We look after band saws for a living, and we still carry the wide blades between saw and sharpening bench with two people. They are sharp and springy, and nobody enjoys it. I want a powered carrier that runs along an overhead beam, with a hoist and a gripper for the blade loop. One person works it with a radio handset and a free hand on the gripper. We'd build three a year for our own workshops.

It handles 50 kg, in blades up to 130 mm wide. The top of a loop can be as low as 0.8 m above the floor, and we carry it at 3.2 m. Our halls use IPE 120 beam, at normal rolling tolerances, with its underside at 4.2 m and hung from the roof steel. You have a bay 3.5 m long for everything, and I need at least 1.4 m of travel in it. The roof takes 300 kg, beam and blade included. Benches can stand up to 30 degrees skew to the beam. Grip, lift, cross, lower and release should fit in 90 seconds, about 30 times a day. Supply is 400 V three-phase, and please stay within 1.4 kW. If the power fails or someone hits stop, everything stands still and the blade stays held. It's indoors, with sawdust in the air.

The builder is a small special-machine shop that cuts, turns and welds steel. There's no money for moulds or casting patterns, and one fitter puts it all together. Aim for 18,000 euros in parts and labour. Our own mechanics repair these on site, so whatever wears has to be an ordinary catalogue item or something a lathe can make.

**Design reasoning**

**What hangs from the beam**

The blade is 50 kg and I allow 38 kg for the gripping head, so the ropes carry 88 kg, or 863 N. That figure sizes the hoist. The beam is given, so the trolleys must accept its rolling tolerance: the flange may be 63 to 68 mm wide, and the web may lie 2.5 mm off the middle.

The controls could stay on the wall, but then two motor cables and all the signals would trail along the bay. I put the cabinet on the beam and bring only three phases and earth to it, through a finger-safe conductor rail behind the web. One rigid frame for hoist and cabinet would be about a metre long and 99 kg to raise to 4.2 m. Two trolleys, 765 mm apart and joined by a tow bar, go up as about 72 kg and 27 kg, and the fitter welds two short frames.

Each trolley has one 80 mm steel wheel a side. Two wheels alone would let it rock, so two steel rollers sit 0.3 mm under the flange. The ropes hang 142 mm from the driven axle: 863 N x 0.142 m = 123 N m, which puts about 1.07 kN on the roller 115 mm beyond the axle. Nylon rollers guide the flange edges. Shims of 1.5 to 4 mm behind the side plates keep their clearance at 0.5 mm on any flange. Lugs reach over the flange and catch the carrier after 3.7 mm if a wheel fails.

The price aim decides that only one wheel is driven and that travel has no encoder. A 0.18 kW motor, a 10:1 worm box and a 21 to 43 tooth pair give 1,350 / 10 / 2.05 = 66 rpm, or 276 mm/s. At 2% rolling resistance, 190 kg needs 37 N. The motor can give about 480 N at the tread, but with about 2 kN on the wheel at full load and 0.15 friction it grips at 300 N. That still accelerates at 1.4 m/s². With an empty head the wheel grips less, and the inverter's ramp has to respect that.

**Holding a springy loop**

Magnets are the obvious way to hold steel. An electromagnet drops the blade when the power fails, and a permanent one collects filings. A pneumatic clamp needs air on the beam. I choose a self-locking 24 V screw actuator, which holds with no supply.

The loop lies over two rubber-treaded wheels at the ends of two arms, so it hangs in a wide arc. Nearer the middle, two padded jaws on the same arms press it up against fixed anvils. One actuator pulls the arms' upper levers together. With 3,500 N on a lever height of 142 mm, each arm gets 497 N m, or 2.9 kN at its jaw. Half the blade's weight on a wheel takes only 245 N x 0.459 m = 112 N m of that.

A single floating actuator would let one arm close before the other, so two gears tie them together. The worst case is one jaw bearing alone. The other arm's 497 N m then passes through the teeth: 7.65 kN at 65 mm radius. Module 5, 15 mm wide, gives 7,650 / (15 x 5 x 0.346) = 295 MPa. C45 would leave a margin of about 1.2, so the gears are quenched and tempered 42CrMo4 at about 750 MPa yield, a margin of 2.5.

The loaded jaw then sees 5.8 kN, 74.5 mm from the arm. In 25 mm bar, 432 N m on 1,534 mm³ would be 282 MPa, against 345 for S355. At 1.2, that margin is thin. So the jaws are 30 mm bar under 5 mm pads: 432 N m on 2,651 mm³ is 163 MPa, a margin of 2.1. The arms' 25 mm pivot shafts bend under the same load plus the gear's, which has to be worked out before release.

The head's frame is 40 mm square tube with a 3 mm wall. Its 1.57 m weighs 5.2 kg, where solid bar would weigh about 20 kg, and both the roof limit and the hoist feel the difference.

**Two ropes and a swivel**

The empty head is front-heavy by about 13.5 N m, and a blade in the middle of its 85 mm lane moves the balance to the rear. On a single rope or chain the head would tip each time. Two ropes 66 mm apart keep it upright as long as the weight stays between them, so I set the swivel 15 mm behind their middle. The weight then lies 21 mm forward of the ropes' middle when empty and 24 mm behind it when loaded, inside the 33 mm limit both ways.

Each 5 mm rope breaks at 16 kN, so even one alone has a factor of 18. They wind on a 120 mm drum in one machined groove: eight working turns each for 3 m, and two and a half that never leave. The load needs 863 N x 0.06 m = 52 N m. A 0.75 kW motor through 60:1 gives about 150 N m and 8.8 m/min. That is nearly three times the need, and a smaller motor would save mass.

A hairpin bar around the ropes works an upper and a final limit switch. A geared switch on the drum shaft gives height and the lower limit. The pin that carries the head measures load.

The head turns by hand on a thrust bearing, clicks every 15 degrees up to 30, and stops at 41.

**Making three a year**

Without moulds or patterns, the structure is laser-cut plate and sawn tube, welded. This wants flat parts, common thicknesses and holes that can be drilled or tapped. Bearing and bush seats in welded pieces are bored or reamed after welding. Trolley wheels, shafts and hubs are turned from bar, and only the arm gears have teeth cut to order. The travel drive has stock gears, bored and faced on the lathe and fixed with retaining compound. Even at 10 MPa this holds about 80 N m on the pinion's 20 mm seat, which passes 14 N m at most. Motors, gearboxes, reel, cabinet and actuator are bought. All six wheels share the 6204 bearing, held by circlips.

Motor and signal cables leave the cabinet's side, follow the tow bar under ties and fan out on the drive trolley. A spring reel feeds a ten-core lead down to the head. Its pull of 10 to 20 N tilts the empty head slightly, and a clip keeps it off the gland.

The fitter welds, bores and paints first, then builds drum, gearbox and reel into the hoist frame. The side plates are set on an offcut of beam and their dowels reamed in. Both trolleys run on from the end of the beam, then the tow bar and end stops go on. The head is built on a bench and hung last. In service, a trolley wheel comes off with one circlip once its side plate is unscrewed.

**Against the brief**

The model that follows still lacks two changes: ropes further apart and a guard that encloses the levers have to be worked out before its release.

- 50 kg: met with the blade centred in the lane. Missed for the widest blades: a 130 mm blade centres at 65 mm, and 50 kg there lies 36 mm behind the ropes' middle, which slackens the front rope. The operating instructions limit those to 35 kg, which brings the weight back to 27 mm. That is a stopgap: the ropes must stand 88 mm apart, which moves the limit to 44 mm but lengthens drum, frame and rope block. Rope guide, limit bail and the cables beside them then need a new layout.
- 130 mm width: met, with the teeth overhanging the open rear of the lane by 45 mm.
- Loop top at 0.8 and 3.2 m: met, 0.55 to 3.55 m.
- Travel of 1.4 m: met, 1.41 m if the carrier creeps up to its switches. The buffers allow 1.60 m, and the limit switches trip 95 mm before each. The carrier takes up to 80 mm more to stop, which leaves 15 mm to the buffers. Cams 20 mm longer would leave only 1.37 m.
- 3.5 m bay: met for the carrier, whose moving parts sweep about 3.2 m with the head swaying. A loop that bulges out past the wheels is to be tested.
- IPE 120 at rolling tolerance: met by the shims and slots of the side plates, and by 4.3 mm between wheel and conductor rail. Of this a thick web off the middle takes 2.85 mm, and the thinnest shim and the guides' play take 1 mm.
- 300 kg: met by estimate, 177 kg plus the blade.
- 30 degrees skew: met, 41.
- 90 seconds: met on rated speeds. Two full lifts with slow ends take 57 s, the crossing 6 s, gripping and releasing 12 s, so 75 s.
- 30 cycles a day: to be tested. The grip's margins are against yield, so the fatigue of its teeth and welds must be calculated too.
- 400 V: met. 1.4 kW: to be tested. The motors are rated 0.93 kW at the shaft and the grip takes 0.14 kW, which leaves 0.33 kW for losses and controls. At IE2 efficiency the motors lose 0.29 kW, and brakes and controls take up to 0.1 kW, so all at full power would exceed the limit: the controller must lock the grip while a motor runs.
- Power failure and stop: met by spring brakes and the self-locking screw. The hoist's brake holds 10 N m, and the load asks for 52 / 60 = 0.9 N m. The stop circuit opens both contactors without the controller.
- Sawdust: wheel bearings are sealed and the cabinet fan is filtered. The open conductor slots, swivel bearing and gears are to be tested.
- Catalogue wear parts: met for bearings, bushes, ropes and brushes, and for the travel drive's stock gears, which a lathe finishes; rollers and trolley wheels are lathe work. Missed for the arm gears, which also need a gear cutter, and for the rope guide and the bonded rubber treads and pads. In stock C45 the arm gears would need twice their 15 mm of width for the same margin, and levers and back plate leave no room for that, so they stay cut to order. Would the buyer accept ready-made spares for them and the rest?
- 18,000 euros: not costed, so parts and hours still have to be added up. The single driven wheel, the missing encoder, the bought drives and the plate-and-tube frames serve it.
- One fitter: met by the order of assembly only with a material lift, which the 72 kg trolley needs to reach the beam.

Four more weak spots remain. The operator pushes the hanging head sideways into the loop and judges travel by eye. The mesh guard stands about 170 mm in front of the levers. For 31 mm openings ISO 13857 asks for 200 mm, so they are 26 mm, which need 120 mm. But the guard's sides are open. Levers pulled by 3,500 N can crush a hand, so the guard must enclose them, clear of the swinging arms and with openings to the same standard; the head's balance then has to be worked out again. The jaws have to stay open to the blade, so the grip closes only while the free hand holds a button on the guard. The button interrupts the closing signal in the head itself, and the other hand has the handset. Nothing yet stops the handset from opening the grip in the air, where the blade would lie loose on the wheels. The controller must refuse to open while the load pin feels a blade.

design.py (build123d, millimetres) builds the pieces and their assembly, and ends with product, the parts list, where each made piece names the folder of its shop programs. Its other words: bodies: what moves as one, the first standing still; joins: how the copies of a body hold; joints: a tree, each at 0 in the pose drawn; stops: copies that meet at the end of a range; loops: pins that close a linkage; couples: gears, screws, belts and cables; followers: pushed along until they touch; cables: drawn only; order: each copy with the way it comes from, and how far; show: about six seconds of the product at work; stands: false if it is held, hung or bolted down; mounted: what a wall, door or bench holds; carries: the load of its use; yearly: how many are made in a year; spec: the ratings, loads, sizes and flows of such a product; drives: what moves each axis; tools: tool points with their payload; tolerances: datums, sizes and fits that matter, by piece. Part 1 of 5:

FILE: design.py
"""Band saw rail: a monorail carrier with a twin-rope hoist and a gripper head for band saw blades."""

import math
from collections import namedtuple

from build123d import *


Bore = namedtuple("Bore", "at along d depth kind")  # kind: drill, tap, ream, sink, or stud for a male thread
PITCH = {3: 0.5, 4: 0.7, 5: 0.8, 6: 1, 8: 1.25, 10: 1.5, 12: 1, 16: 2}  # M12 x 1 is the sensors' thread
CLEAR = {3: 3.4, 4: 4.5, 5: 5.5, 6: 6.6, 8: 9, 10: 11}
SINK = {4.5: 9, 6.6: 13.5, 9: 18}  # ISO 10642 countersinks, by clearance hole
LEAD_IN = 0.5
SLIP = 0.03  # comes off a shaft that slides into its bore
TIGHT = 0.02  # N7 seat of a bearing whose outer ring turns
PLUG_PRESS = 0.08  # interference of plastic plugs and knobs
BOND = 0.1  # room for adhesive on a diameter
RUN = 0.06  # comes off a shaft that turns in its bore


def through(points, d, top, kind="drill", depth=None):
    """Holes that go down from the height top."""
    return [Bore((x, y, top), (0, 0, -1), d, depth or top, kind) for x, y in points]


def grid(dx, dy, centre=(0, 0)):
    return [(centre[0] + i * dx / 2, centre[1] + j * dy / 2) for j in (-1, 1) for i in (-1, 1)]


def polar(radius, angle, centre=(0, 0)):
    return centre[0] + radius * math.cos(math.radians(angle)), centre[1] + radius * math.sin(math.radians(angle))


def bolt_circle(d, centre=(0, 0)):
    return [polar(d / 2, angle, centre) for angle in (45, 135, 225, 315)]


def swing_to(x, y, height):
    """Degrees that the point (x, y) turns clockwise until it is at that height."""
    return math.degrees(math.atan2(y, x) - math.asin(height / math.hypot(x, y)))


# ---- Catalogue units: shoulder screw ISO 7379, rod end M10, flange bearing UCF204, thrust bearing 51103, ball plunger M10
SHOULDER_D = 8  # shoulder diameter, h8
SHOULDER_L = 12  # shoulder length, +0.25 / 0
SHOULDER_M = 6  # thread, major diameter
SHOULDER_PITCH = 1  # thread pitch
SHOULDER_B = 11  # thread length below the shoulder, neck included
SHOULDER_NECK = 4.58  # neck diameter between thread and shoulder
SHOULDER_NECKW = 2.5  # neck length, without thread
SHOULDER_RELIEF = 2  # grinding relief under the head, where the shoulder doesn't guide
SHOULDER_HEAD = 13  # head diameter
SHOULDER_K = 5.5  # head height
SHOULDER_HEX = 4  # hexagon socket, across flats
SHOULDER_SOCKET = 3.3  # socket depth
ROD_END_D = 10  # bore in the ball (H7)
ROD_END_TH = 10  # thread
ROD_END_PITCH = 1.5  # thread pitch
ROD_END_B = 14  # ball width
ROD_END_C = 10.5  # eye width
ROD_END_HEAD = 28  # eye diameter
ROD_END_BALL = 19.05  # ball diameter
ROD_END_H = 48  # ball's centre to the end of the stud
ROD_END_TL = 29  # thread length
UCF_A = 86  # side of the flange
UCF_W = 60  # hub diameter at the flange
UCF_E = 64  # bolt spacing
UCF_HOLE = 12  # bolt hole
UCF_G = 12  # flange thickness
UCF_HUB = 25.5  # height of the housing
UCF_I = 15  # height of the bearing's middle
UCF_BORE = 20  # shaft diameter
UCF_SEAT = 47  # ball seat of the insert
UCF_B = 31  # inner ring's length
UCF_SHORT = 12.7  # inner ring from the middle to its short end
UCF_BO = 17  # insert's outer ring width
UCF_RIM = 28.2  # inner ring's outside
UCF_GRUB = 6  # two grub screws, 120 degrees apart
UCF_KEY = 3  # hexagon key for them
UCF_END = 4.8  # grub screws from the long end
THRUST_BORE = 17  # bore of the shaft washer
THRUST_OD = 30  # outside diameter of the housing washer
THRUST_H = 9  # height
THRUST_HB = 18  # bore of the housing washer, clear of the shaft
THRUST_R = 0.3  # smallest corner radius of the washers
THRUST_BALL = 4.762  # ball diameter
THRUST_N = 13  # balls
BALL_PLUNGER_D = 10  # thread, M
BALL_PLUNGER_L = 23  # body length, without the nose
BALL_PLUNGER_NOSE = 6  # ball diameter
BALL_PLUNGER_S = 2  # stroke; the nose stands out as far
BALL_PLUNGER_SLOT = 0  # screwdriver slot's width; 0 with a hexagon socket
BALL_PLUNGER_HEX = 5  # hexagon socket across flats; 0 with a slot
BALL_PLUNGER_DEEP = 4  # depth of the slot or socket

# ---- Rail: IPE 120 to EN 10365. Heights on rail and carrier count from its underside.
RAIL_Z = 972.4  # above the lowest wheel of the raised head; the hall's floor lies about 3.2 m lower still
RAIL_H, RAIL_W, RAIL_WEB, RAIL_FLANGE, RAIL_ROOT = 120, 64, 4.4, 6.3, 7
RAIL_ENDS = (-1500, 1300)
HANGER_XS = (-830, 950, 1240)  # the third is turned to brace the rail lengthwise
PLATE_T, THIN_T = 8, 6  # the frames' usual plate thicknesses
FOOT_L, FOOT_GRID = 80, (54, 40)
STAY_PLATE = [(-28, 0), (28, 0), (72, 14), (72, 40), (-72, 40), (-72, 14)]
STAY_PINS = [(-58, 27, 42), (0, 27, 0), (58, 27, -42)]  # y, z, lean of the turnbuckle
STAY_SPARES = [(-24, 20), (24, 20)]
STAY_D, STAY_BODY, STAY_L, STAY_FORK = 10, (62, 187), 260, 16
STOP_LEG, STOP_H = 90, 92  # end stop of angle 90 x 90 x 8
STOP_BOLTS, BUFFER_Y, BUFFER_Z, BUFFER_D, BUFFER_H = (50, 22), 36, 25, 30, 20
SWITCH_CAM, CAM_Y = [(0, 88), (14, 88), (26, 100), (130, 100), (150, 120), (0, 120)], -83.5  # trips 95 before the buffer, and the carrier stops in 80
STRIKER_W, STRIKER_T = 34, 12  # welded inside the side plate, where it takes the buffer well clear of the travel switch
CONDUCTOR_ENDS, CONDUCTOR_SCREWS = (-1345, 1100), range(-1320, 1100, 715)  # behind the web
CONDUCTOR_SLIDE = 3  # the housing is fixed at its last screw, and grows and shrinks along slots under the others, which are only snugged
CONDUCTOR_H, CONDUCTOR_T, CONDUCTOR_ROWS, STRIP_W, STRIP_T = 56, 9, (-22, -10, 10, 22), 7, 1.2
STRIP_Z, SLOT_W, END_CAP_L = 2, 5.5, 24  # the strips lie on 2 of insulation, 5.8 down in slots too narrow for a finger (IP2X)
END_CAP_SCREW = CONDUCTOR_ENDS[1] + END_CAP_L / 2
FEED_BOX, RAIL_EARTH = (60, 36), (-1375, 20)  # the beam is earthed on a bared spot of its top flange

# ---- Trolleys
DRIVE_X, IDLER_X = 140, -625
TRAVEL = (-661, 941)  # from buffer to buffer
WHEEL_D, TREAD_W, HUB_D, HUB_L, HUB_Y = 80, 20, 58, 37, 13.5  # steel wheels, good for 4 kN by DIN 15070; the driven one carries 2 kN
AXLE_Z = RAIL_FLANGE + WHEEL_D / 2
BEARING_BORE, BEARING_D, BEARING_W, BEARING_SPLIT = 20, 47, 14, 28.6  # 6204
BEARING_AT, HUB_LIP_D, AXLE_COLLAR, AXLE_TIP = 6, 41, 26, 2
BEARING_END = BEARING_AT + 2 * BEARING_W
WHEEL_FACE = AXLE_TIP  # trolley wheels end flush with their axles, clear of the conductor rail on a web 2.5 off the middle (EN 10034)
END_PLAY = 0.2
CHEEK_Y, CHEEK_R, CHEEK_LOW = 52, 36, -26
SHIM_T = 2  # cut from sheet 1.5 to 4 thick, to suit a flange 63 to 68 wide (EN 10034)
WING, DRIVE_WING = (-55, 75, -10, 64), (-118, 76, -58, 64)
SPACER_L, SPACER_H, SPACER_Z, SPACER_PITCH, DRIVE_SPACER_X = 62, 40, -38, 32, 42
CHEEK_SET, CHEEK_DOWEL, CHEEK_DOWEL_Z = 3, (8, 30), 12  # slots set the counter-rollers on an offcut of the rail; then the dowels are reamed in
LUG_X, DRIVE_LUG_XS, LUG_Z, LUG_W, LUG_REACH = 44, (-104, 50), 10, 20, 25  # anti-drop lugs
GUIDE_D, GUIDE_H, GUIDE_Y = 16, SHOULDER_L - 2 * END_PLAY, 40.5  # the guide rollers also take the trolley's yaw at a buffer
BAR, BAR_WALL, BAR_R, BAR_Z = 60, 4, 8, -40
SPACER_T = CHEEK_Y - SHIM_T - BAR / 2
LOAD_BAR, IDLER_BAR = (-24, 310), (-715, -505)
LOAD_ROLLERS, IDLER_ROLLERS = (25, 255), (-674, -547)
COUNTER_D, COUNTER_W, COUNTER_Z, WINDOW = 56, 28, -28.3, (60, 32, 5.5)  # counter-rollers
PIN_D, PIN_HEAD_H, PIN_TIP = 12, 3, 4
SMALL_BUSH, PIVOT_BUSH = (12, 14, 12, 20, 1), (25, 28, 21.5, 35, 1.5)  # bore, seat, length, flange, its thickness
CLIPS = {12: (11.5, 1, 3.3, 1.8), 16: (15.2, 1, 3.7, 2.2), 18: (17, 1.2, 3.9, 2.4), 20: (19, 1.2, 4, 2.6), 25: (23.9, 1.2, 4.4, 3), 28: (26.6, 1.5, 4.7, 3.2)}  # DIN 471: groove, thickness, lug, width
BORE_CLIP_D, BORE_CLIP_T, BORE_CLIP_W = 49.5, 1.75, 4.4  # DIN 472 for 47
SPUR_MODULE, SPUR_TEETH, PINION_TEETH, SPUR_W, SPUR_ANGLE, BACKLASH = 2, 43, 21, 13, 32, 0.15  # the driven wheel's gear runs beside the rail
PINION_X, PINION_Z = polar(SPUR_MODULE * (SPUR_TEETH + PINION_TEETH) / 2, 180 + SPUR_ANGLE, (0, AXLE_Z))
PINION_BORE, PINION_NECK, PINION_SEAT = 20, 24, 18
KEYS = {6: (6, 3.5, 2.8), 8: (7, 4, 3.3)}  # DIN 6885 by width: height, depth in the shaft, depth in the hub
PINION_KEY, DRUM_KEY, OUTPUT_KEY = (6, 50), (8, 28), (8, 70)
TOW_X, TOW_Y, TOW_Z, TOW_D, TOW_LUG_W, TOW_LUG_T = 42, -78, 36, 16, 24, 12
EYE_SET = 28  # from a rod end's ball to the tow bar
TOW_PINS = (DRIVE_X - TOW_X, IDLER_X + TOW_X)
TOW_L = TOW_PINS[0] - TOW_PINS[1] - 2 * EYE_SET
TIE_XS, TIE_W, TIE_T = (-350, -280, -170, -70), 5, 1.2
SWITCH_X, SWITCH_Z, SWITCH_PITCH = 57, 56, 20  # EN 50047 limit switches
SWITCH_W, SWITCH_T, SWITCH_BODY, SWITCH_HEAD, SWITCH_PIVOT = 31, 30, (-52, 8), (22, 26, 16), 18
SWITCH_LEVER, SWITCH_ROLLER, SWITCH_TILT, SWITCH_SWING = 22, 18, 15, 70  # form A: trips at 25 degrees, and the cam turns it 55
PLUNGER_D, PLUNGER_ROLLER, PLUNGER_MOUTH, PLUNGER_TIP, PLUNGER_STROKE = 8, 11, 15.5, 36, 9  # form C with 3 of overtravel: trips at 2, and is forced open at 3.5
COLLECTOR, COLLECTOR_FLOOR, BRUSH = (30, 60, CHEEK_Y - HUB_Y - WHEEL_FACE), 8, (22, 3, 24)  # the holder shrouds the brushes as far in as the wheels reach, and its screws lie 24 deep
COLLECTOR_SET = 2  # each way: the holder is clamped in upright slots, its brushes centred on the conductors whatever the flange's thickness (EN 10034)

# ---- Gearmotors. Flanges and shafts are IEC 80 B5 and IEC 63 B14
Motor = namedtuple("Motor", "flange flange_t spigot spigot_h bolts shaft shaft_l key fins core fin_from body bore stack bearing brake cowl length box")
HOIST_MOTOR = Motor(200, 12, 130, 3.5, 165, 19, 40, 6, 156, 132, 26, 160, 75, (55, 130), (20, 47, 14), (120, 36), 160, 300, (92, 118))
TRAVEL_MOTOR = Motor(90, 10, 60, 2.5, 75, 11, 23, 4, 118, 100, 20, 122, 54, (44, 98), (12, 32, 10), (84, 22), 122, 208, (76, 96))
MOTOR_WALL, FIN_T, FIN_PITCH, SHIELD_T, AIR_GAP, BRAKE_PLATE, COWL_LAP = 5, 2.5, 11, 16, 0.3, 7, 6
GRILLE, COWL_SCREW = range(-55, 56, 11), (11, 7, 4.5)
TRAVEL_Y, TRAVEL_CENTRES, TRAVEL_FACE, TRAVEL_HUB = 158, 40, 80, 39  # size 40 worm gearbox
TRAVEL_CASE = (-50, 50, -36, 36, -71, 50)
TRAVEL_FLANGE, TRAVEL_BOLTS, TRAVEL_SPIGOT, TRAVEL_NECK = (95, 10), 75, 40, 56
TRAVEL_OUTPUT, TRAVEL_SEAL, TRAVEL_WORM = (30, 55, 13), (30, 42, 6), (20, 42, 12)  # bearings and seal: bore, outside, width
TRAVEL_ROOM, TRAVEL_WORM_XS = (72, 16), (-44, 40)
HOIST_Y, HOIST_CENTRES, HELICAL_CENTRES, HOIST_FACE, HOIST_HUB = 90, 63, 30, 245, 56  # size 63 helical-worm gearbox
HOIST_CASE = [(-70, -103), (148, -103), (148, 36), (90, 36), (70, 72), (-70, 72)]
HOIST_W, HOIST_BOLTS, HOIST_SPIGOT, HOIST_NECK = 104, 100, 70, (148, 182, 140)
ADAPTER_RING, ADAPTER_BOLTS = (144, 8), 124  # the joint ring of the motor adapter
HOIST_OUTPUT, HOIST_SEAL, HOIST_WORM, HOIST_INPUT = (40, 68, 15), (40, 56, 8), (20, 47, 14), (35, 62, 14)
HOIST_ROOM, HOIST_WORM_XS, HOIST_INPUT_XS, WORM_D, HELICAL_XS = (116, 26), (-60, 62), (134, 196), 31.5, (86, 104)
INPUT_Z = HELICAL_CENTRES - HOIST_CENTRES
MESH_GAP = 0.4  # bought gears are drawn at their pitch circles
SEAL_LIP, SEAL_PRESS = 1.8, 0.3  # DIN 3760 shaft seals, free: what lip and rim give on the diameter
COUNTER_BOX, COUNTER_BOLTS = (76, 84), 96  # geared limit switch

# ---- Hoist
DRUM_X, DRUM_Z = 58, -143
DRUM_PITCH_D, BARREL_D, BARREL_BORE, BARREL_L, BARREL_Y = 120, 119, 101, 136, -115
ROPE_D, GROOVE_PITCH, GROOVE_R = 5, 5.5, 2.65  # a round seat of 0.53 d, 0.4 d deep
ROPE_SECTION, ROPE_TURNS = 12, 10.5  # grooves for each rope; eight working turns, and two and a half dead ones
KEYHOLE_D, KEYHOLE_W, KEYHOLE_L, KEYHOLE_RAMP, ROPE_BEND = 12, 6, 12, 52, 8  # each rope's swaged ferrule hooks behind a keyhole in the barrel
ROPE_LEAN = math.degrees(math.asin(ROPE_BEND / (DRUM_PITCH_D / 2 - ROPE_BEND)))  # from the keyhole to where the rope lies in its groove
ROPE_X = DRUM_X - DRUM_PITCH_D / 2
ROPE_YS = [BARREL_Y + k * ROPE_SECTION * GROOVE_PITCH for k in (1, 2)]
ROPE_Y = sum(ROPE_YS) / 2
LIFT = 3000
ROPE_WALK = round(GROOVE_PITCH * LIFT / (math.pi * DRUM_PITCH_D))  # each rope moves this far along the drum
FAIRLEAD, FAIRLEAD_T, FAIRLEAD_Z, FAIRLEAD_SCREWS = (28, -118, 29), 10, -217, (-108, -38)  # width and ends of the rope guide
KEEPER_L, KEEPER_H, KEEPER_T, KEEPER_SCREWS, KEEPER_RELIEF = 132, 24, 12, 116, 13  # two bars stand 1.5 off the wound turns, which so cannot leave their grooves
DRUM_FLANGE_D, DRUM_SPIGOT_D, DRUM_SPIGOT_H, DRUM_BOSS_D, DRUM_BOSS_L = 140, 106, 2, 48, 26
SHAFT_D, SHAFT_COLLAR, JOURNAL_D, SHAFT_ENDS = 28, 36, 20, (-156, 152)
DRIVER_R, DRIVER_D, DRIVER_L = 9, 5, 8  # the geared switch's crank pin runs in a hole in the shaft's end
FRAME_FRONT, FRAME_INSIDE, PAD_T, PAD_H, PAD_SCREWS = -170, (-18, 134), 12, 96, 15
PAD_SHIM, PAD_FLOAT = 1, 7  # shims and wide holes let the bearing pad follow the drum shaft
FRAME_TOP = BAR_Z - BAR / 2
HOIST_PLATE = [(-24, -77), (-24, -220), (168, -220), (342, -134), (342, -77)]
SIGHT_D = 8  # shows the end of the drum shaft, and is shut by a screw
END_PLATE = [(FRAME_FRONT, -78), (FRAME_FRONT, -222), (-122, -262), (-62, -262), (-50, -226), (60, -226), (60, FRAME_TOP), (-40, FRAME_TOP), (-50, -78)]
RIB = [(FRAME_FRONT, -78), (FRAME_FRONT, -220), (BAR / 2, -220), (BAR / 2, FRAME_TOP), (-40, FRAME_TOP), (-50, -78)]
RIB_WINDOW, GEARBOX_PLATE_ZS = 96, (-196, -48)
BAIL_X, BAIL_Z, BAIL_D, BAIL_R, BAIL_GAP = 162, -305, 8, 12, 32
BAIL_LEGS = [ROPE_X - BAIL_X + k * BAIL_GAP / 2 for k in (-1, 1)]  # a hairpin round both ropes: they swing 5 degrees in it, and the rope block cannot pass
BAIL_PATH = [(0, -174), (0, 48), (BAIL_LEGS[0], 48), (BAIL_LEGS[0], -112), (BAIL_LEGS[1], -112), (BAIL_LEGS[1], 40)]
POST_W, POST_T, POST_ZS, POST_YS, POST_SCREWS = 30, 15, (-317, -175), (-170, 13), (-187, -208)
POST_X = FRAME_INSIDE[1] + THIN_T
POST_FACE_SCREWS = [(POST_X + POST_W / 2 + k * 9, sum(POST_SCREWS) / 2) for k in (-1, 1)]
TRIP_Z, TRIP_GAPS = -275, (0, 3)  # set by screws: the rope block rises 15 to the upper limit, 33 to the final limit and 55 to the bail's stop
PADDLE, PADDLE_T, PADDLE_SCREWS = (-47, 10), 2.5, (-146, -95, -44)
PADDLE_YS, PADDLE_WEB = (POST_YS[0] + POST_T + 0.5, POST_YS[1] - 0.5), -15
FLAG_W, FLAG_H, FLAG_Z, FLAG_YS = 36, 32, 22, (POST_YS[0] + POST_T + SWITCH_T / 2, POST_YS[1] - SWITCH_T / 2)
BAIL_PINS, BAIL_PIN_D, BAIL_PIN_L = [(-16, 2), (-16, 14)], 4, 20  # rest and top stop
REEL_Y, REEL_Z, REEL_D, REEL_FLANGES, REEL_CORE = -50, -168, 260, (-77, -171), 150
REEL_FOOT, REEL_BOLTS, REEL_NECK, REEL_BEARING, SLIP_D, SLIP_END = (90, 10), 70, 44, (25, 47, 12), 122, -292
LEAD_D, SLIP_WAYS, SLIP_PITCH, SLIP_FIRST = 11, 10, 8, -196
REEL_PACK = REEL_CORE + 3 * LEAD_D  # middle of the second layer, whose 4.6 m serve the whole lift
SPRING_ZS, SPRING_T = (-136, -100), 0.5  # pulls 10 to 20 N, which tilts the empty head by 2 degrees at most

# ---- Cabinet, about its own middle
CABINET_AT, CABINET_W, CABINET_DEPTH, CABINET_H, CABINET_T = (-650, 5, -282), 300, 200, 400, 1.5
GASKET_FREE, DOOR_RETURN = 2.8, 13  # the shut door squeezes the foam by 29%
LOUVRE, LOUVRE_T, LOUVRE_HOLE, LOUVRE_DEPTH, LOUVRE_Y, LOUVRE_ZS = 105, 5, 92, 12, 15, (-105, 120)  # filter fan and outlet in the left side
FAN_D, FAN_T, FAN_MOTOR = 78, 25, 26
DOOR_CLIP_SPOTS = [(108, -160), (88, 40)]  # M4 studs for the clips of the earth wire and the lamp's wires
EARTH_STUDS, EARTH_STUD_L, EARTH_LUG_L = [(100, -42), (70, -150)], 12, 18  # M6, in the floor and on the door
DOOR_DEPTH, GASKET_T, RIM_W, HINGE_ZS, HINGE_AT, HINGE_PIN = 16, 2, 15, (-150, 150), (154, -97), 4
LOCK_X, LAMP_AT, ISOLATOR_AT = -112, (-12, 50), (-50, -48)
PANEL_HOLE = 22.5  # IEC 60947-5-1
GLAND_YS, GLAND_ZS = (-15, 17, 49), (-108, -140, -172)
CABINET_BOLTS, PANEL_BOLTS, PANEL, PANEL_T, BOSS_H = (260, 300), (226, 288, (0, 21)), (254, 360), 2.5, 12
CARRIER_T, CARRIER_R, CARRIER_W, CARRIER_LIP, CARRIER_WINDOW, CARRIER_NOSE = 4, 4, 350, 30, (210, 300, 20), (-60, 130, -40)  # cabinet hanger
DIN_W, DIN_H, DIN_L, DIN_ZS, DIN_SCREWS = 35, 7.5, 232, (84, -72, -154), 216  # EN 60715 top-hat rails
DEVICES = {  # width, height, depth, rail, places along it; the inverters have 50 of air above and below
    "Inverter": (68, 128, 128, 0, (-82, -4)), "Power supply": (38, 124, 112, 0, (64,)), "Safety relay": (22.5, 98, 108, 0, (104,)),
    "Breaker": (53, 80, 68, 1, (-84,)), "Drive DC breaker": (18, 80, 68, 1, (-46,)), "Control DC breaker": (18, 80, 68, 1, (-26,)), "Radio receiver": (35, 80, 58, 1, (3,)), "Controller": (72, 90, 56, 1, (66,)),
    "Contactor": (45, 58, 82, 2, (-83, -37)), "Terminal row": (108, 50, 42, 2, (41,))}
RESISTOR, RESISTOR_FOOT, RESISTOR_SCREWS, RESISTOR_AT, RESISTOR_GLAND = (40, 140, 20), 2.5, 156, (-140, 50), (40, -8)  # the braking resistor sits outside, on the back of the cabinet's hanger

# ---- Head, about its suspension pin
HEAD_Z, HEAD_TURN, HEAD_SWAY = -458, 15, 4
BLOCK_W, BLOCK_H, BLOCK_L, BLOCK_WALL, BLOCK_R, BLOCK_Z = 40, 100, 86, 4, 6, 44
FERRULE = (11, 24)
FORK_D, FORK_ZS, FORK_SLOT, FORK_FLOOR, HANG_PIN_D = 36, (-22, 32), 10.4, 26, 16
LOAD_PIN_HEAD, LOAD_PIN_FLAT, SET_SCREW_Y = (24, 14), 7, -11.5  # a set screw on its flat keeps the load pin upright
SWIVEL_Y = 15  # behind the middle of the ropes, so that the lighter rope keeps 60 N with and without a blade
SWIVEL_BOSS_D, SWIVEL_BOSS_L, SWIVEL_BOSS_Z = 26, 36, 41  # takes the 13.5 N m of the front-heavy head
SWIVEL_BUSH, CASTLE_H, CROSS_PIN = (20, 28, 2), 19, (4, 24)  # the thrust bearing lies under a pinned DIN 935 nut
THRUST_Z = SWIVEL_BOSS_Z + SWIVEL_BOSS_L + SWIVEL_BUSH[2]
NUT_Z = THRUST_Z + THRUST_H
CROSS_PIN_Z = NUT_Z + 16
INDEX_D, INDEX_EARS, INDEX_PIN_Y = 62, (84, 20), 13.5  # the index plate is pinned on the fork
DETENT_R, DETENT_HOLE, DETENT_ANGLES = 25, 4, range(-30, 31, 15)  # the head clicks in parallel to the rail, and at each 15 degrees
DETENT_SET = 0.8  # the plunger is screwed in until its ball has given so much
SWIVEL_STOP, SWIVEL_STOP_X = (8, 30), 32  # two solid pins meet the rope block's sides
HANGER_W, HANGER_T, HANGER_ZS = 50, 10, (-176, 22)
TUBE, TUBE_WALL, TUBE_R = 40, 3, 6
CROSSBAR_L, CROSSBAR_Y, CROSSBAR_Z, PRONG_L, PRONG_SPLAY = 710, -96, -66, 260, 8
BACK_Y, BACK_PLATE = -HANGER_T / 2 - PLATE_T, [(100, -228), (205, -196), (264, -196), (264, -80)]
BRIDGE_X, BRIDGE_L, ANVIL_Z, ANVIL_L = 238, 80, -170.5, 92
BRIDGE_SCREWS = 18
ANVIL_PAD, LANE = (28, 5), (0, 85)  # the blade's lane
PIVOT_X, PIVOT_Z, PIVOT_D, HOUSING_D, HOUSING_L, HOUSING_Y = 65, -163, 25, 40, 55, -14.5
PIVOT_SHIM = 1  # rings of 0.1 to 2 under the circlip set each arm's end play
ARM_ANGLE, ARM_H, ARM_W, ARM_WALL, ARM_R, ARM_Y, ARM_ENDS = 27, 50, 30, 2.5, 5, -47, (-40, 560)
ARM_REACH, JAW_REACH, JAW_D, JAW_PAD_D = 480, 180, 30, 40  # one jaw may bear alone, with 5.8 kN
LEVER_ANGLE, LEVER_L, LEVER_ROOT, LEVER_TIP = 56.5, 155, 38, 28
CLOSE_ANGLE, OPEN_ANGLE = 10, 4.5
LEVER_FLANK = math.degrees(math.acos((LEVER_ROOT - LEVER_TIP) / LEVER_L))  # from a lever's axis to the normal of its edge
ARM_STOP, ARM_STOP_REACH, ARM_STOP_ANGLE, ARM_STOP_SCREWS = (50, 40, 18), 95, 5, 26  # catches the lever just past the actuator's stroke
GEAR_MODULE, GEAR_TEETH, GEAR_T = 5, 26, 15  # quenched and tempered plate, 30 HRC as sold: the teeth pass the actuator's whole torque when one jaw bears alone
GEAR_D, GEAR_ROOT_R = GEAR_MODULE * (GEAR_TEETH + 2), 0.5 * GEAR_MODULE  # the root fillet that the hob generates
GEAR_SEAT, GEAR_SEAT_D = 5, 2 * (LEVER_ROOT + 6)  # a recess takes the rear lever and its weld; the half of the rim that meshes keeps its full width
DOWEL_R, DOWEL, DOWEL_ANGLES = 26, (8, 14), range(0, 360, 90)  # hardened dowels pass the torque from rear lever to gear
DOWEL_HOLE = DOWEL[0] - TIGHT  # reamed under size, so that the dowels cannot creep out
DOWEL_RUN_OUT = 15  # holes in the arm's wall under the rear lever, where drill and reamer run out
RING_D, RING_BORE, RING_T = 200, 142, 4
RIM_D, RIM_WALL, RIM_L, RIM_Y, TREAD_D = 168, 3, 115, -25, 186
COLLAR_L = LANE[0] - RIM_Y  # a shoulder on each wheel keeps the blade's back in its lane, behind gears and back plate; its teeth overhang the open side
ARM_HUB_D, ARM_HUB_Y, DISC_T, DISC_Y, SPOKE_W = 68, 15, THIN_T, -22, 40
GUARD_W, GUARD_H, GUARD_Y, GUARD_Z = 594, 286, -240, -89
GUARD_TUBE, GUARD_WALL, GUARD_R, VENT_D = 20, 2, 3, 3
MESH_PITCH, MESH_WIRE, MESH_COUNT = 30, 4, (18, 8)  # openings of 26 need 120 to the levers (ISO 13857)
BUTTON_PLATE, BUTTON_L = (56, 44), 36  # the grip closes only while this button is held
BUTTON_X = (GUARD_W + BUTTON_PLATE[0]) / 2
GUARD_FOOT, GUARD_BOLTS = (-14, 32), (22, 9)
GUARD_POST_X = (GUARD_W - GUARD_TUBE) / 2
STRUT_L = CROSSBAR_Y - TUBE / 2 - PLATE_T - THIN_T - GUARD_Y - GUARD_TUBE / 2
LUG_AT = polar(LEVER_L, LEVER_ANGLE, (PIVOT_X, PIVOT_Z))
ACT_TUBE, ACT_ROD, ACT_EYE, ACT_XS, ACT_MOTOR, ACT_ROD_L = 40, 28, 26, (60, 98, 205), (38, 18, 115), 186
ARM_SENSORS = [(190, -177), (-150, -178)]  # an arm's edge crosses their middles with the jaws 2 from shut, and 30 open
SENSOR_L, SENSOR_TAB, SENSOR_SET, SENSOR_GAP = 25, (30, 34), 20, 3  # the blade sensor stands outboard of an anvil, which keeps out of its free zone (IEC 60947-5-2), and above the pad, where the blade falls away
LEAD_CLIP, HANGER_CLIPS = (-195, -90), [(0, -115), (0, -140), (0, -165)]  # the first takes the reel's pull off its gland
P_CLIP_W, P_CLIP_T, P_CLIP_BORE, LEAD_CLIP_BORE = 9, 1.6, 6.7, LEAD_D + 0.2
BOX, BOX_WALL, LID_H, LID_SCREWS, BOX_SCREWS, PORT_Z = (90, 58, 36), 3, 6, (80, 48), [(-20, -12), (20, -12)], 24
BOX_POST_X, BOX_POST_W, BOX_POST_ZS, JUNCTION_Z = -150, 24, (-120, 18), -15
BOARD, BOARD_T, BOARD_SCREWS, BOARD_Z = (70, 46), 1.6, (61, 37), 10
BOARD_PLUGS, PLUG_PITCH = [(-28.5, 6, 4), (24, 6, 2), (22, -11, 2)], 3.96  # JST VH, feed, motor and button: first pin and ways

# ---- Holes
FOOT_HOLES = through(grid(*FOOT_GRID), CLEAR[6], PLATE_T)
STOP_XS = [x + end + side * (WING[1] + BUFFER_H) for x, end, side in zip((IDLER_X, DRIVE_X), TRAVEL, (-1, 1))]
HANGER_TAPS = [h for x in HANGER_XS for h in through(grid(*FOOT_GRID, (x, 0)), 6, RAIL_H, "tap", RAIL_FLANGE)]
CONDUCTOR_TAPS = [Bore((x, RAIL_WEB / 2, SWITCH_Z), (0, -1, 0), 4, RAIL_WEB, "tap") for x in (*CONDUCTOR_SCREWS, END_CAP_SCREW)]
RAIL_TAPS = HANGER_TAPS + CONDUCTOR_TAPS + through([RAIL_EARTH], 6, RAIL_H, "tap", RAIL_FLANGE)
RAIL_HOLES = [Bore((x + side * STOP_BOLTS[0], -RAIL_WEB / 2, RAIL_H / 2 + k * STOP_BOLTS[1]), (0, 1, 0), CLEAR[8], RAIL_WEB, "drill") for x, side in zip(STOP_XS, (-1, 1)) for k in (-1, 1)]
STOP_HOLES = [*(Bore((STOP_BOLTS[0], 0, k * STOP_BOLTS[1]), (0, 1, 0), CLEAR[8], PLATE_T, "drill") for k in (-1, 1)),
              *(Bore((0, BUFFER_Y, k * BUFFER_Z), (1, 0, 0), 8, PLATE_T, "tap") for k in (-1, 1))]  # one stop serves both ends
SIDE_DOWELS, DRIVE_DOWELS, SPACER_DOWELS = (through([(x, z + k * CHEEK_DOWEL_Z) for k in (-1, 1)], CHEEK_DOWEL[0], t, "ream")
                                            for x, z, t in ((0, SPACER_Z, PLATE_T), (DRIVE_SPACER_X, SPACER_Z, PLATE_T), (0, 0, SPACER_T)))
SIDE_PLATE_HOLES = [*through([(0, AXLE_Z)], BEARING_BORE, PLATE_T, "ream"), *through([(SWITCH_X + k * SWITCH_PITCH / 2, SWITCH_Z) for k in (-1, 1)], 4, PLATE_T, "tap")]
DRIVE_PLATE_BORES = [*through([(0, AXLE_Z)], BEARING_BORE, PLATE_T, "ream"), *through([(PINION_X, PINION_Z)], TRAVEL_SPIGOT, PLATE_T, "ream")]
DRIVE_PLATE_HOLES = through(bolt_circle(TRAVEL_BOLTS, (PINION_X, PINION_Z)), 6, PLATE_T, "tap")
LUG_HOLES = through([(0, 0)], SHOULDER_M, PLATE_T, "tap")
TOW_LUG_HOLES = through([(0, 0)], 10, TOW_LUG_T, "tap")
SPACER_HOLES = through([(k * SPACER_PITCH / 2, 0) for k in (-1, 1)], 10, SPACER_T, "tap")
LOAD_BAR_HOLES, IDLER_BAR_HOLES = ([Bore((x, -BAR / 2, COUNTER_Z - BAR_Z), (0, 1, 0), PIN_D, BAR, "ream") for x in xs] for xs in (LOAD_ROLLERS, IDLER_ROLLERS))
TOW_BAR_HOLES = [Bore((0, 0, 0), (0, 0, 1), 10, 23, "tap"), Bore((0, 0, TOW_L), (0, 0, -1), 10, 23, "tap")]
GEARBOX_PLATE_HOLES = through(bolt_circle(HOIST_BOLTS, (DRUM_X, DRUM_Z)), CLEAR[8], PLATE_T, "sink")
KEEPER_HOLES = through([(k * KEEPER_SCREWS / 2, 0) for k in (-1, 1)], 4, KEEPER_T, "tap")
KEEPER_SCREW_HOLES = through([(BARREL_Y + BARREL_L / 2 + hole.at[0], DRUM_Z) for hole in KEEPER_HOLES], CLEAR[4], THIN_T)
END_PLATE_HOLES = through(bolt_circle(REEL_BOLTS, (REEL_Y, REEL_Z)), 6, THIN_T, "tap") + through([(y, FAIRLEAD_Z) for y in FAIRLEAD_SCREWS], CLEAR[4], THIN_T) + KEEPER_SCREW_HOLES
FAIRLEAD_HOLES = [Bore((0, y, FAIRLEAD_T / 2), (1, 0, 0), 4, 14, "tap") for y in FAIRLEAD_SCREWS]
PAD_SCREWS_AT = [(FRAME_FRONT + PAD_T / 2, DRUM_Z + k * PAD_SCREWS) for k in (-1, 1)]
PAD_SCREW_HOLES = through(PAD_SCREWS_AT, PAD_FLOAT, THIN_T)
RIB_HOLES = through([(y + POST_T / 2, z) for y in POST_YS for z in POST_SCREWS], 5, THIN_T, "tap") + KEEPER_SCREW_HOLES
PAD_L = FRAME_INSIDE[1] - FRAME_INSIDE[0] - 2 * PAD_SHIM
PAD_HOLES = through(grid(UCF_E, UCF_E), 10, PAD_T, "tap")
PAD_EDGE_HOLES = [Bore((side * PAD_L / 2, k * PAD_SCREWS, PAD_T / 2), (-side, 0, 0), 6, 12, "tap") for side in (-1, 1) for k in (-1, 1)]
KEYHOLE_TURNS = [k * ROPE_SECTION - ROPE_TURNS for k in (1, 2)]
SHAFT_HOLES = through([(-DRIVER_R, 0)], DRIVER_D, SHAFT_ENDS[1], depth=DRIVER_L + 2)
HOIST_PLATE_HOLES = through([(DRUM_X, DRUM_Z)], SIGHT_D, THIN_T, "tap") + through(POST_FACE_SCREWS, CLEAR[6], THIN_T)
POST_HOLES = [*through([(0, 0)], BAIL_D + 0.2, POST_T), *through(BAIL_PINS, BAIL_PIN_D, POST_T, "ream"),
              *through([(0, TRIP_Z - BAIL_Z + k * SWITCH_PITCH / 2) for k in (-1, 1)], 4, POST_T, "tap"), *through([(x - BAIL_X, z - BAIL_Z) for x, z in POST_FACE_SCREWS], 5, POST_T, "tap"),
              *(Bore((POST_X - BAIL_X, z - BAIL_Z, POST_T / 2), (1, 0, 0), CLEAR[5], POST_W, "drill") for z in POST_SCREWS)]
BAIL_HOLES = through([(0, y) for y in PADDLE_SCREWS], 4, BAIL_D / 2, "tap", BAIL_D)
RESISTOR_TAPS = [Bore((RESISTOR_AT[0], CABINET_DEPTH / 2 + CARRIER_T, RESISTOR_AT[1] + k * RESISTOR_SCREWS / 2), (0, -1, 0), 4, CARRIER_T, "tap") for k in (-1, 1)]
PANEL_HOLES = through([(k * DIN_SCREWS / 2, z) for z in DIN_ZS for k in (-1, 1)], CLEAR[4], PANEL_T)
BLOCK_HOLES = [*through([(0, y - ROPE_Y) for y in ROPE_YS], ROPE_D + 0.5, BLOCK_H / 2, depth=BLOCK_WALL), Bore((0, SWIVEL_Y, -BLOCK_H / 2), (0, 0, 1), SWIVEL_BOSS_D, BLOCK_WALL, "drill"),
               Bore((0, SWIVEL_Y - DETENT_R, -BLOCK_H / 2), (0, 0, 1), BALL_PLUNGER_D, BLOCK_WALL, "tap")]
SWIVEL_BOSS_HOLES = through([(0, 0)], SWIVEL_BUSH[0], SWIVEL_BOSS_L, "ream")
FORK_HOLES = [Bore((0, -FORK_D / 2, 0), (0, 1, 0), HANG_PIN_D, FORK_D, "ream"), Bore((0, -8, CROSS_PIN_Z), (0, 1, 0), CROSS_PIN[0], 16, "drill"),
              Bore((0, SET_SCREW_Y, FORK_ZS[0]), (0, 0, 1), 5, -FORK_ZS[0] - LOAD_PIN_FLAT, "tap")]
FORK_PIN_HOLES, INDEX_PIN_HOLES = (through([(0, k * INDEX_PIN_Y) for k in (-1, 1)], CROSS_PIN[0], top, depth=depth) for top, depth in ((FORK_ZS[1], CROSS_PIN[1] - PLATE_T + 3), (PLATE_T, PLATE_T)))
SWIVEL_STOP_HOLES = through([(k * SWIVEL_STOP_X, 0) for k in (-1, 1)], SWIVEL_STOP[0], PLATE_T, "ream")
INDEX_HOLES = INDEX_PIN_HOLES + SWIVEL_STOP_HOLES + through([polar(DETENT_R, angle - 90) for angle in DETENT_ANGLES], DETENT_HOLE, PLATE_T)
HANGER_HOLES = through([(0, 0)], HANG_PIN_D, HANGER_T, "ream") + through(HANGER_CLIPS, 4, HANGER_T, "tap")
CROSSBAR_HOLES = through([(side * BRIDGE_X + x, 0) for side in (1, -1) for x, _ in BOX_SCREWS], 3, TUBE / 2, "tap", TUBE_WALL)
GUARD_PAD_HOLES = through([(GUARD_BOLTS[0], k * GUARD_BOLTS[1]) for k in (-1, 1)], 6, PLATE_T, "tap")
BRIDGE_CAP_HOLES = through(grid(BRIDGE_SCREWS, BRIDGE_SCREWS), 8, PLATE_T, "tap")
ARM_STOP_FACING = LEVER_ANGLE - ARM_STOP_ANGLE - LEVER_FLANK
ARM_STOP_AT = polar(ARM_STOP_REACH, ARM_STOP_FACING + 90, polar(LEVER_ROOT + ARM_STOP[1] / 2, ARM_STOP_FACING, (PIVOT_X, PIVOT_Z)))
ARM_STOP_HOLES = through([(k * ARM_STOP_SCREWS / 2, 0) for k in (-1, 1)], CLEAR[8], ARM_STOP[2])
BACK_PLATE_HOLES = [*through(ARM_SENSORS, 12, PLATE_T, "tap"), *through([LEAD_CLIP], 4, PLATE_T, "tap"),
                    *through([(side * x, z) for side in (-1, 1) for x, z in (polar(hole.at[0], ARM_STOP_FACING + 90, ARM_STOP_AT) for hole in ARM_STOP_HOLES)], 8, PLATE_T, "tap")]
SENSOR_TAB_HOLES = through([(0, SENSOR_SET)], 12, THIN_T, "tap")
BOX_POST_HOLES = through([(0, JUNCTION_Z + x) for x, _ in BOX_SCREWS], 3, THIN_T, "tap")
ARM_HOLES = [Bore((x, -ARM_W / 2, 0), (0, 1, 0), d, ARM_W, "drill") for x, d in ((0, PIVOT_D), (JAW_REACH, JAW_D), (ARM_REACH, BEARING_BORE))]
ARM_RUN_OUTS = [Bore((k * DOWEL_R, ARM_W / 2, 0), (0, -1, 0), DOWEL_RUN_OUT, ARM_WALL, "drill") for k in (-1, 1)]
LEVER_HOLES = [*through([(0, 0)], PIVOT_D, THIN_T, "ream"), *through([(LEVER_L, 0)], PIN_D, THIN_T, "ream")]
LEVER_DOWEL_HOLES = through([polar(DOWEL_R, angle) for angle in DOWEL_ANGLES], DOWEL_HOLE, THIN_T, "ream")
GEAR_PHASE = 90 / GEAR_TEETH  # a quarter pitch, so that one gear serves both arms
GEAR_HOLES = [*through([(0, 0)], PIVOT_D, GEAR_T, "ream", GEAR_T - GEAR_SEAT),
              *through([polar(DOWEL_R, angle + GEAR_PHASE) for angle in DOWEL_ANGLES], DOWEL_HOLE, GEAR_T, "ream", GEAR_T - GEAR_SEAT)]
GUARD_VENT = [Bore((0, 0, -GUARD_TUBE / 2), (0, 0, 1), VENT_D, GUARD_WALL, "drill")]  # lets the air out in welding
TRAVEL_GEARBOX_HOLES = [Bore((x, CHEEK_Y + PLATE_T + TRAVEL_FLANGE[1] - TRAVEL_Y, z), (0, -1, 0), CLEAR[6], TRAVEL_FLANGE[1], "drill") for x, z in bolt_circle(TRAVEL_BOLTS)]
HOIST_GEARBOX_TAPS = [*(Bore((x, -HOIST_W / 2, z), (0, 1, 0), 8, 20, "tap") for x, z in bolt_circle(HOIST_BOLTS)),
                      *(Bore((k * COUNTER_BOLTS / 2, HOIST_W / 2, 0), (0, -1, 0), 6, 14, "tap") for k in (-1, 1))]
TRAVEL_MOTOR_TAPS = [Bore((x, y, 0), (0, 0, 1), 5, 11, "tap") for x, y in bolt_circle(TRAVEL_MOTOR.bolts)]
REEL_HOLES = through(bolt_circle(REEL_BOLTS), CLEAR[6], 0, depth=REEL_FOOT[1])
CABINET_TAPS = [*(Bore((x, CABINET_DEPTH / 2, z), (0, -1, 0), 8, BOSS_H - 2, "tap") for x, z in grid(*CABINET_BOLTS)),
                *(Bore((x, CABINET_DEPTH / 2 - BOSS_H, z), (0, 1, 0), 6, BOSS_H - 2, "tap") for x, z in grid(*PANEL_BOLTS))]
FLOOR_STUD = Bore((*EARTH_STUDS[0], CABINET_T - CABINET_H / 2), (0, 0, 1), 6, EARTH_STUD_L, "stud")
DOOR_STUD = Bore((EARTH_STUDS[1][0], CABINET_T - CABINET_DEPTH / 2, EARTH_STUDS[1][1]), (0, 1, 0), 6, EARTH_STUD_L, "stud")
DOOR_CLIP_STUDS = [Bore((x, CABINET_T - CABINET_DEPTH / 2, z), (0, 1, 0), 4, 8, "stud") for x, z in DOOR_CLIP_SPOTS]
SWITCH_PORT = [Bore((0, SWITCH_BODY[0], SWITCH_T / 2), (0, 1, 0), 16, 10, "tap")]
LID_TAPS = through(grid(*LID_SCREWS), 3, BOX[2], "tap", 9)
BOARD_TAPS = through(grid(*BOARD_SCREWS), 3, BOARD_Z, "tap", 8)
RELAY_PORTS, SENSOR_PORTS = ([Bore((x, BOX[1] / 2, PORT_Z), (0, -1, 0), 12, BOX_WALL, "tap") for x in xs] for xs in ((-14, 14), (-27, -9, 9, 27)))
SENSOR_PORTS.append(Bore((-BOX[0] / 2, 0, PORT_Z), (1, 0, 0), 12, BOX_WALL, "tap"))
JUNCTION_PORTS = [Bore((side * BOX[0] / 2, y, PORT_Z), (-side, 0, 0), 12, BOX_WALL, "tap") for side, y in ((1, 0), (-1, 13.5))]
LEAD_PORT = [Bore((-BOX[0] / 2, -9.5, PORT_Z - 3), (1, 0, 0), 20, BOX_WALL, "tap")]
BUTTON_PORT = [Bore((BOX[0] / 2, 0, PORT_Z), (-1, 0, 0), 12, BOX_WALL, "tap")]

# ---- Turned outlines: (diameter, from, to) along the axis
SUBTRACT = Mode.SUBTRACT
STANDING = (Align.CENTER, Align.CENTER, Align.MIN)


def clip_groove(d, start, way=1):
    """The DIN 471 groove that begins at start and runs that way."""
    groove, thickness = CLIPS[d][:2]
    return (groove, *sorted((start, start + way * (thickness + 0.1))))


def tube_steps(d, bore, start, end):
    return [(d, start, end)], [(bore, start, end)]


def pin_steps(d, grip):
    return [(d + 6, -PIN_HEAD_H, 0), (d - RUN, 0, grip + PIN_TIP)]


def axle_steps(face, spigot):
    return [(BEARING_BORE, AXLE_TIP, BEARING_END), (AXLE_COLLAR, BEARING_END, face), (BEARING_BORE - SLIP, face, face + spigot)]


HUB_BORE, WHEEL_BORE = ([(BEARING_D - TIGHT, face, BEARING_END), (HUB_LIP_D, BEARING_END, HUB_L)] for face in (0, WHEEL_FACE))
HUB_GROOVE = (BORE_CLIP_D, BEARING_AT - BORE_CLIP_T - 0.1, BEARING_AT)
TROLLEY_WHEEL = [(WHEEL_D, WHEEL_FACE, TREAD_W), (HUB_D, TREAD_W, HUB_L)]
GUIDE, GUIDE_BORE = tube_steps(GUIDE_D, SHOULDER_D + 0.15, 0, GUIDE_H)
COUNTER, COUNTER_BORE = tube_steps(COUNTER_D, SMALL_BUSH[1], 0, COUNTER_W)
HOUSING, HOUSING_BORE = tube_steps(HOUSING_D, PIVOT_BUSH[1], 0, HOUSING_L)
TROLLEY_AXLE, ARM_AXLE = axle_steps(CHEEK_Y - HUB_Y, PLATE_T), axle_steps(ARM_HUB_Y - ARM_Y - ARM_W / 2, ARM_W)
ROLLER_SPACER, ROLLER_SPACER_BORE = tube_steps(PIN_D + 6, PIN_D + 0.2, COUNTER_W / 2 + SMALL_BUSH[4], BAR / 2 - BAR_WALL - END_PLAY)
AXLE_GROOVE = clip_groove(BEARING_BORE, BEARING_AT, -1)
PINION_SHAFT = [(PINION_BORE - SLIP, HUB_Y + HUB_L - SPUR_W, HUB_Y + HUB_L), (PINION_NECK, HUB_Y + HUB_L, TRAVEL_Y - TRAVEL_HUB), (PINION_SEAT - SLIP, TRAVEL_Y - TRAVEL_HUB, TRAVEL_Y + TRAVEL_HUB + 5)]
PINION_GROOVE = clip_groove(PINION_SEAT, TRAVEL_Y + TRAVEL_HUB)
PINION_KEYWAYS = [(TRAVEL_Y, *PINION_KEY)]
DRUM_FACES = (BARREL_Y - THIN_T, BARREL_Y + BARREL_L + THIN_T)
JOURNAL_END = FRAME_FRONT + PAD_T + UCF_I - UCF_SHORT + UCF_B
DRUM_SHAFT = [(JOURNAL_D, SHAFT_ENDS[0], JOURNAL_END + 0.7), (SHAFT_D - SLIP, JOURNAL_END + 0.7, DRUM_FACES[1]), (SHAFT_COLLAR, DRUM_FACES[1], HOIST_Y - HOIST_HUB), (SHAFT_D - SLIP, HOIST_Y - HOIST_HUB, SHAFT_ENDS[1])]
SHAFT_GROOVES = [clip_groove(SHAFT_D, DRUM_FACES[0], -1), clip_groove(SHAFT_D, HOIST_Y + HOIST_HUB)]
SHAFT_KEYWAYS = [(DRUM_FACES[0] + 17, *DRUM_KEY), (DRUM_FACES[1] - 17, *DRUM_KEY), (HOIST_Y, *OUTPUT_KEY)]
DRUM_HUB = [(DRUM_FLANGE_D, -THIN_T, 0), (DRUM_SPIGOT_D - 0.1, 0, DRUM_SPIGOT_H), (DRUM_BOSS_D, DRUM_SPIGOT_H, DRUM_BOSS_L)]
BARREL_BORES = [(DRUM_SPIGOT_D, 0, DRUM_SPIGOT_H + 0.5), (BARREL_BORE, DRUM_SPIGOT_H + 0.5, BARREL_L - DRUM_SPIGOT_H - 0.5), (DRUM_SPIGOT_D, BARREL_L - DRUM_SPIGOT_H - 0.5, BARREL_L)]
DRUM_HUB_BORE = [(SHAFT_D, -THIN_T, DRUM_BOSS_L)]
ARM_HUB = [(ARM_HUB_D, 0, HUB_L)]

FORK = [(FORK_D, *FORK_ZS), (THRUST_BORE - RUN, FORK_ZS[1], NUT_Z - 0.5), (16, NUT_Z - 0.5, NUT_Z + CASTLE_H + 4)]
FORK_RELIEF = (13, NUT_Z - 0.5, NUT_Z + 3.5)
SWIVEL_BOSS, SWIVEL_BOSS_BORE = tube_steps(SWIVEL_BOSS_D - SLIP, SWIVEL_BUSH[0], 0, SWIVEL_BOSS_L)
SWIVEL_BUSH_STEPS = [(SWIVEL_BUSH[0] + 0.05, -SWIVEL_BOSS_L, 0), (SWIVEL_BUSH[1], 0, SWIVEL_BUSH[2])]
SWIVEL_BUSH_BORE = [(THRUST_BORE + SLIP, -SWIVEL_BOSS_L, SWIVEL_BUSH[2])]  # closes to size as the bush is pressed in
FORK_GRIP, LEVER_GRIP, BAR_GRIP = (width + 0.5 for width in (FORK_D, ARM_W + 2 * THIN_T, BAR))
LEVER_FRONT, LEVER_BACK = ARM_Y - ARM_W / 2 - THIN_T, ARM_Y + ARM_W / 2 + THIN_T
PIVOT_CLIP_Y = HOUSING_Y + HOUSING_L + PIVOT_BUSH[4] + END_PLAY + PIVOT_SHIM
PIVOT_SHAFT = [(PIVOT_D - RUN, LEVER_FRONT, PIVOT_CLIP_Y + PIN_TIP)]


# ---- Features


def block(x0, x1, y0, y1, z0, z1, mode=Mode.ADD):
    with Locations(((x0 + x1) / 2, (y0 + y1) / 2, (z0 + z1) / 2)):
        Box(abs(x1 - x0), abs(y1 - y0), abs(z1 - z0), mode=mode)


def rod(d, start, end, mode=Mode.ADD):
    run = Vector(end) - Vector(start)
    with Locations(Plane(origin=start, z_dir=run).location):
        Cylinder(d / 2, run.length, align=STANDING, mode=mode)


def disc(d, z0, z1, mode=Mode.ADD, at=(0, 0)):
    rod(d, (*at, min(z0, z1)), (*at, max(z0, z1)), mode)


def slab(w, h, r, z0, z1, mode=Mode.ADD, at=(0, 0), plane=Plane.XY):
    """A rectangle with round corners, from z0 to z1 above the plane."""
    with BuildSketch(plane.offset(z0)) as outline:
        with Locations(at):
            RectangleRounded(w, h, r)
    extrude(outline.sketch, amount=z1 - z0, mode=mode)


def plate(corners, thickness, r=2, plane=Plane.XY):
    with BuildSketch(plane) as outline:
        Polygon(*corners, align=None)
        fillet(outline.vertices(), r)
    extrude(outline.sketch, amount=thickness, dir=plane.z_dir)


def hexagon(across, z0, z1, mode=Mode.ADD, plane=Plane.XY):
    with BuildSketch(plane.offset(z0)) as outline:
        RegularPolygon(across / 2, 6, major_radius=False)
    extrude(outline.sketch, amount=z1 - z0, mode=mode)


def spin(points, mode=Mode.ADD):
    """Revolves (diameter, z) points about Z."""
    with BuildSketch(Plane.XZ) as half:
        Polygon(*((d / 2, z) for d, z in points), align=None)
    revolve(half.sketch, Axis.Z, mode=mode)


def contour(steps, inside=False):
    """The (diameter, z) points of a row of steps, with a lead-in at both ends."""
    points = [point for d, z0, z1 in steps for point in ((d, z0), (d, z1))]
    (d0, z0), (d1, z1), ease = points[0], points[-1], 2 * LEAD_IN * (1 if inside else -1)
    return [(d0 + ease, z0), (d0, z0 + LEAD_IN), *points[1:-1], (d1, z1 - LEAD_IN), (d1 + ease, z1)]


def turn(steps, bore=None, grooves=(), recess=None):
    inner = contour(bore, True) if bore else [(0, steps[0][1]), (0, steps[-1][2])]
    spin([*contour(steps), *inner[::-1]])
    for d, z0, z1 in grooves:
        spin([(d, z0), (d + 4, z0), (d + 4, z1), (d, z1)], SUBTRACT)
    if recess:
        disc(*recess, SUBTRACT)


def drill(holes, blind=False):
    """Threads stand at their major diameter; a blind one has three pitches of core hole under it."""
    for hole in holes:
        with Locations(Plane(origin=hole.at, z_dir=hole.along).location):
            Cylinder(hole.d / 2, hole.depth, align=STANDING, mode=SUBTRACT)
            if hole.kind == "sink":
                Cone(SINK[hole.d] / 2, hole.d / 2, (SINK[hole.d] - hole.d) / 2, align=STANDING, mode=SUBTRACT)
            if blind:
                Cylinder((hole.d - PITCH[hole.d]) / 2, hole.depth + 3 * PITCH[hole.d], align=STANDING, mode=SUBTRACT)


def stud(pin):
    rod(pin.d, pin.at, Vector(pin.at) + Vector(pin.along) * pin.depth)


def box_tube(w, h, wall, r, x0, x1):
    """Hollow section along X, w along Y."""
    slab(w, h, r, x0, x1, plane=Plane.YZ)
    slab(w - 2 * wall, h - 2 * wall, r - wall, x0, x1, SUBTRACT, plane=Plane.YZ)


def shaft_keyways(d, keyways):
    for z, width, length in keyways:
        with BuildSketch(Plane.YZ.offset(d / 2 - KEYS[width][1])) as seat:
            with Locations((0, z)):
                SlotOverall(length, width, rotation=90)
        extrude(seat.sketch, amount=width, mode=SUBTRACT)


def hub_keyway(d, width, z0, z1):
    block(0, d / 2 + KEYS[width][2], -width / 2, width / 2, z0, z1, SUBTRACT)


def cut_teeth(module, teeth, z0, z1, root_r=0):
    """20 degree involute gaps; a tooth stands on +X."""
    pitch = module * teeth / 2
    base, root, tip = pitch * math.cos(math.radians(20)), pitch - 1.25 * module, pitch + 1.1 * module

    def roll(r):
        angle = math.acos(base / r)
        return math.degrees(math.tan(angle) - angle)

    def flank(r, side):
        half = 90 / teeth + math.degrees(BACKLASH / 2 / pitch) + roll(max(r, base)) - roll(pitch)
        return polar(r, 180 / teeth + side * half)

    with BuildSketch() as gap:
        with BuildLine():
            for side in (-1, 1):
                ThreePointArc(flank(root, side), flank(pitch, side), flank(tip, side))
            for r in (root, tip):
                Line(flank(r, -1), flank(r, 1))
        make_face()
        if root_r:
            fillet(gap.vertices().sort_by(Axis.X)[:2], root_r)
    with BuildSketch(Plane.XY.offset(z0)) as gaps:
        with PolarLocations(0, teeth):
            add(gap.sketch)
    extrude(gaps.sketch, amount=z1 - z0, dir=(0, 0, 1), mode=SUBTRACT)


# ---- Rail and its fittings


def make_rail():
    with BuildPart() as rail:
        with BuildSketch(Plane.YZ.offset(RAIL_ENDS[0])) as section:
            with Locations((0, RAIL_FLANGE / 2), (0, RAIL_H - RAIL_FLANGE / 2)):
                Rectangle(RAIL_W, RAIL_FLANGE)
            with Locations((0, RAIL_H / 2)):
                Rectangle(RAIL_WEB, RAIL_H)
            fillet([v for v in section.vertices() if abs(v.X) < RAIL_WEB], RAIL_ROOT)
        extrude(amount=RAIL_ENDS[1] - RAIL_ENDS[0])
        drill(RAIL_TAPS + RAIL_HOLES)
    return rail.part


def make_hanger_foot():
    with BuildPart() as foot:
        slab(FOOT_L, RAIL_W, 4, 0, PLATE_T)
        drill(FOOT_HOLES)
    return foot.part


def make_stay_plate():
    with BuildPart() as stay:
        plate(STAY_PLATE, PLATE_T, 8)
        drill(through([pin[:2] for pin in STAY_PINS] + STAY_SPARES, CLEAR[8], PLATE_T))
    return stay.part


def make_turnbuckle():
    with BuildPart() as buckle:
        slab(20, 40, 9, -STAY_FORK / 2, STAY_FORK / 2, at=(0, 10), plane=Plane.YZ)
        block(-PLATE_T / 2, PLATE_T / 2, -11, 11, -11, 22, SUBTRACT)
        rod(CLEAR[8], (-STAY_FORK, 0, 0), (STAY_FORK, 0, 0), SUBTRACT)
        middle, length = sum(STAY_BODY) / 2, STAY_BODY[1] - STAY_BODY[0]
        slab(24, length, 8, -7, 7, at=(0, middle), plane=Plane.YZ)
        slab(13, length - 32, 4, -7, 7, SUBTRACT, (0, middle), Plane.YZ)
        disc(STAY_D, 26, middle - 15)
        disc(STAY_D, middle + 15, STAY_L - 12)
        rod(32, (-5.5, 0, STAY_L), (5.5, 0, STAY_L))
        rod(14, (-6, 0, STAY_L), (6, 0, STAY_L), SUBTRACT)
    return buckle.part


def make_end_stop():
    with BuildPart() as stop:
        block(0, STOP_LEG, 0, PLATE_T, -STOP_H / 2, STOP_H / 2)
        block(0, PLATE_T, 0, STOP_LEG, -STOP_H / 2, STOP_H / 2)
        drill(STOP_HOLES)
    return stop.part


def make_switch_cam():
    with BuildPart() as cam:
        plate(SWITCH_CAM, PLATE_T)
    return cam.part


def make_buffer():
    with BuildPart() as buffer:
        disc(BUFFER_D, 0, BUFFER_H)
        fillet(buffer.edges().sort_by(Axis.Z)[-1], 3)
        disc(8, -12, 0)
    return buffer.part


def make_conductor_housing():
    """Lies on z = 0 along X, with the feed box at its left end."""
    with BuildPart() as housing:
        block(*CONDUCTOR_ENDS, -CONDUCTOR_H / 2, CONDUCTOR_H / 2, 0, CONDUCTOR_T)
        for y in CONDUCTOR_ROWS:
            block(*CONDUCTOR_ENDS, y - STRIP_W / 2, y + STRIP_W / 2, STRIP_Z, STRIP_Z + STRIP_T, SUBTRACT)
            block(*CONDUCTOR_ENDS, y - SLOT_W / 2, y + SLOT_W / 2, STRIP_Z, CONDUCTOR_T, SUBTRACT)
        block(CONDUCTOR_ENDS[0] - FEED_BOX[0], CONDUCTOR_ENDS[0], -CONDUCTOR_H / 2, CONDUCTOR_H / 2, 0, FEED_BOX[1])
        *sliding, fixed = [(x, 0) for x in CONDUCTOR_SCREWS]
        drill(through([fixed], CLEAR[4], CONDUCTOR_T, "sink"))
        for width, depth, taper in ((CLEAR[4], CONDUCTOR_T, 0), (SINK[CLEAR[4]], (SINK[CLEAR[4]] - CLEAR[4]) / 2, 45)):  # slots and their countersinks
            with BuildSketch(Plane.XY.offset(CONDUCTOR_T)):
                with Locations(*sliding):
                    SlotCenterToCenter(2 * CONDUCTOR_SLIDE, width)
            extrude(amount=-depth, taper=taper, mode=SUBTRACT)
    return housing.part
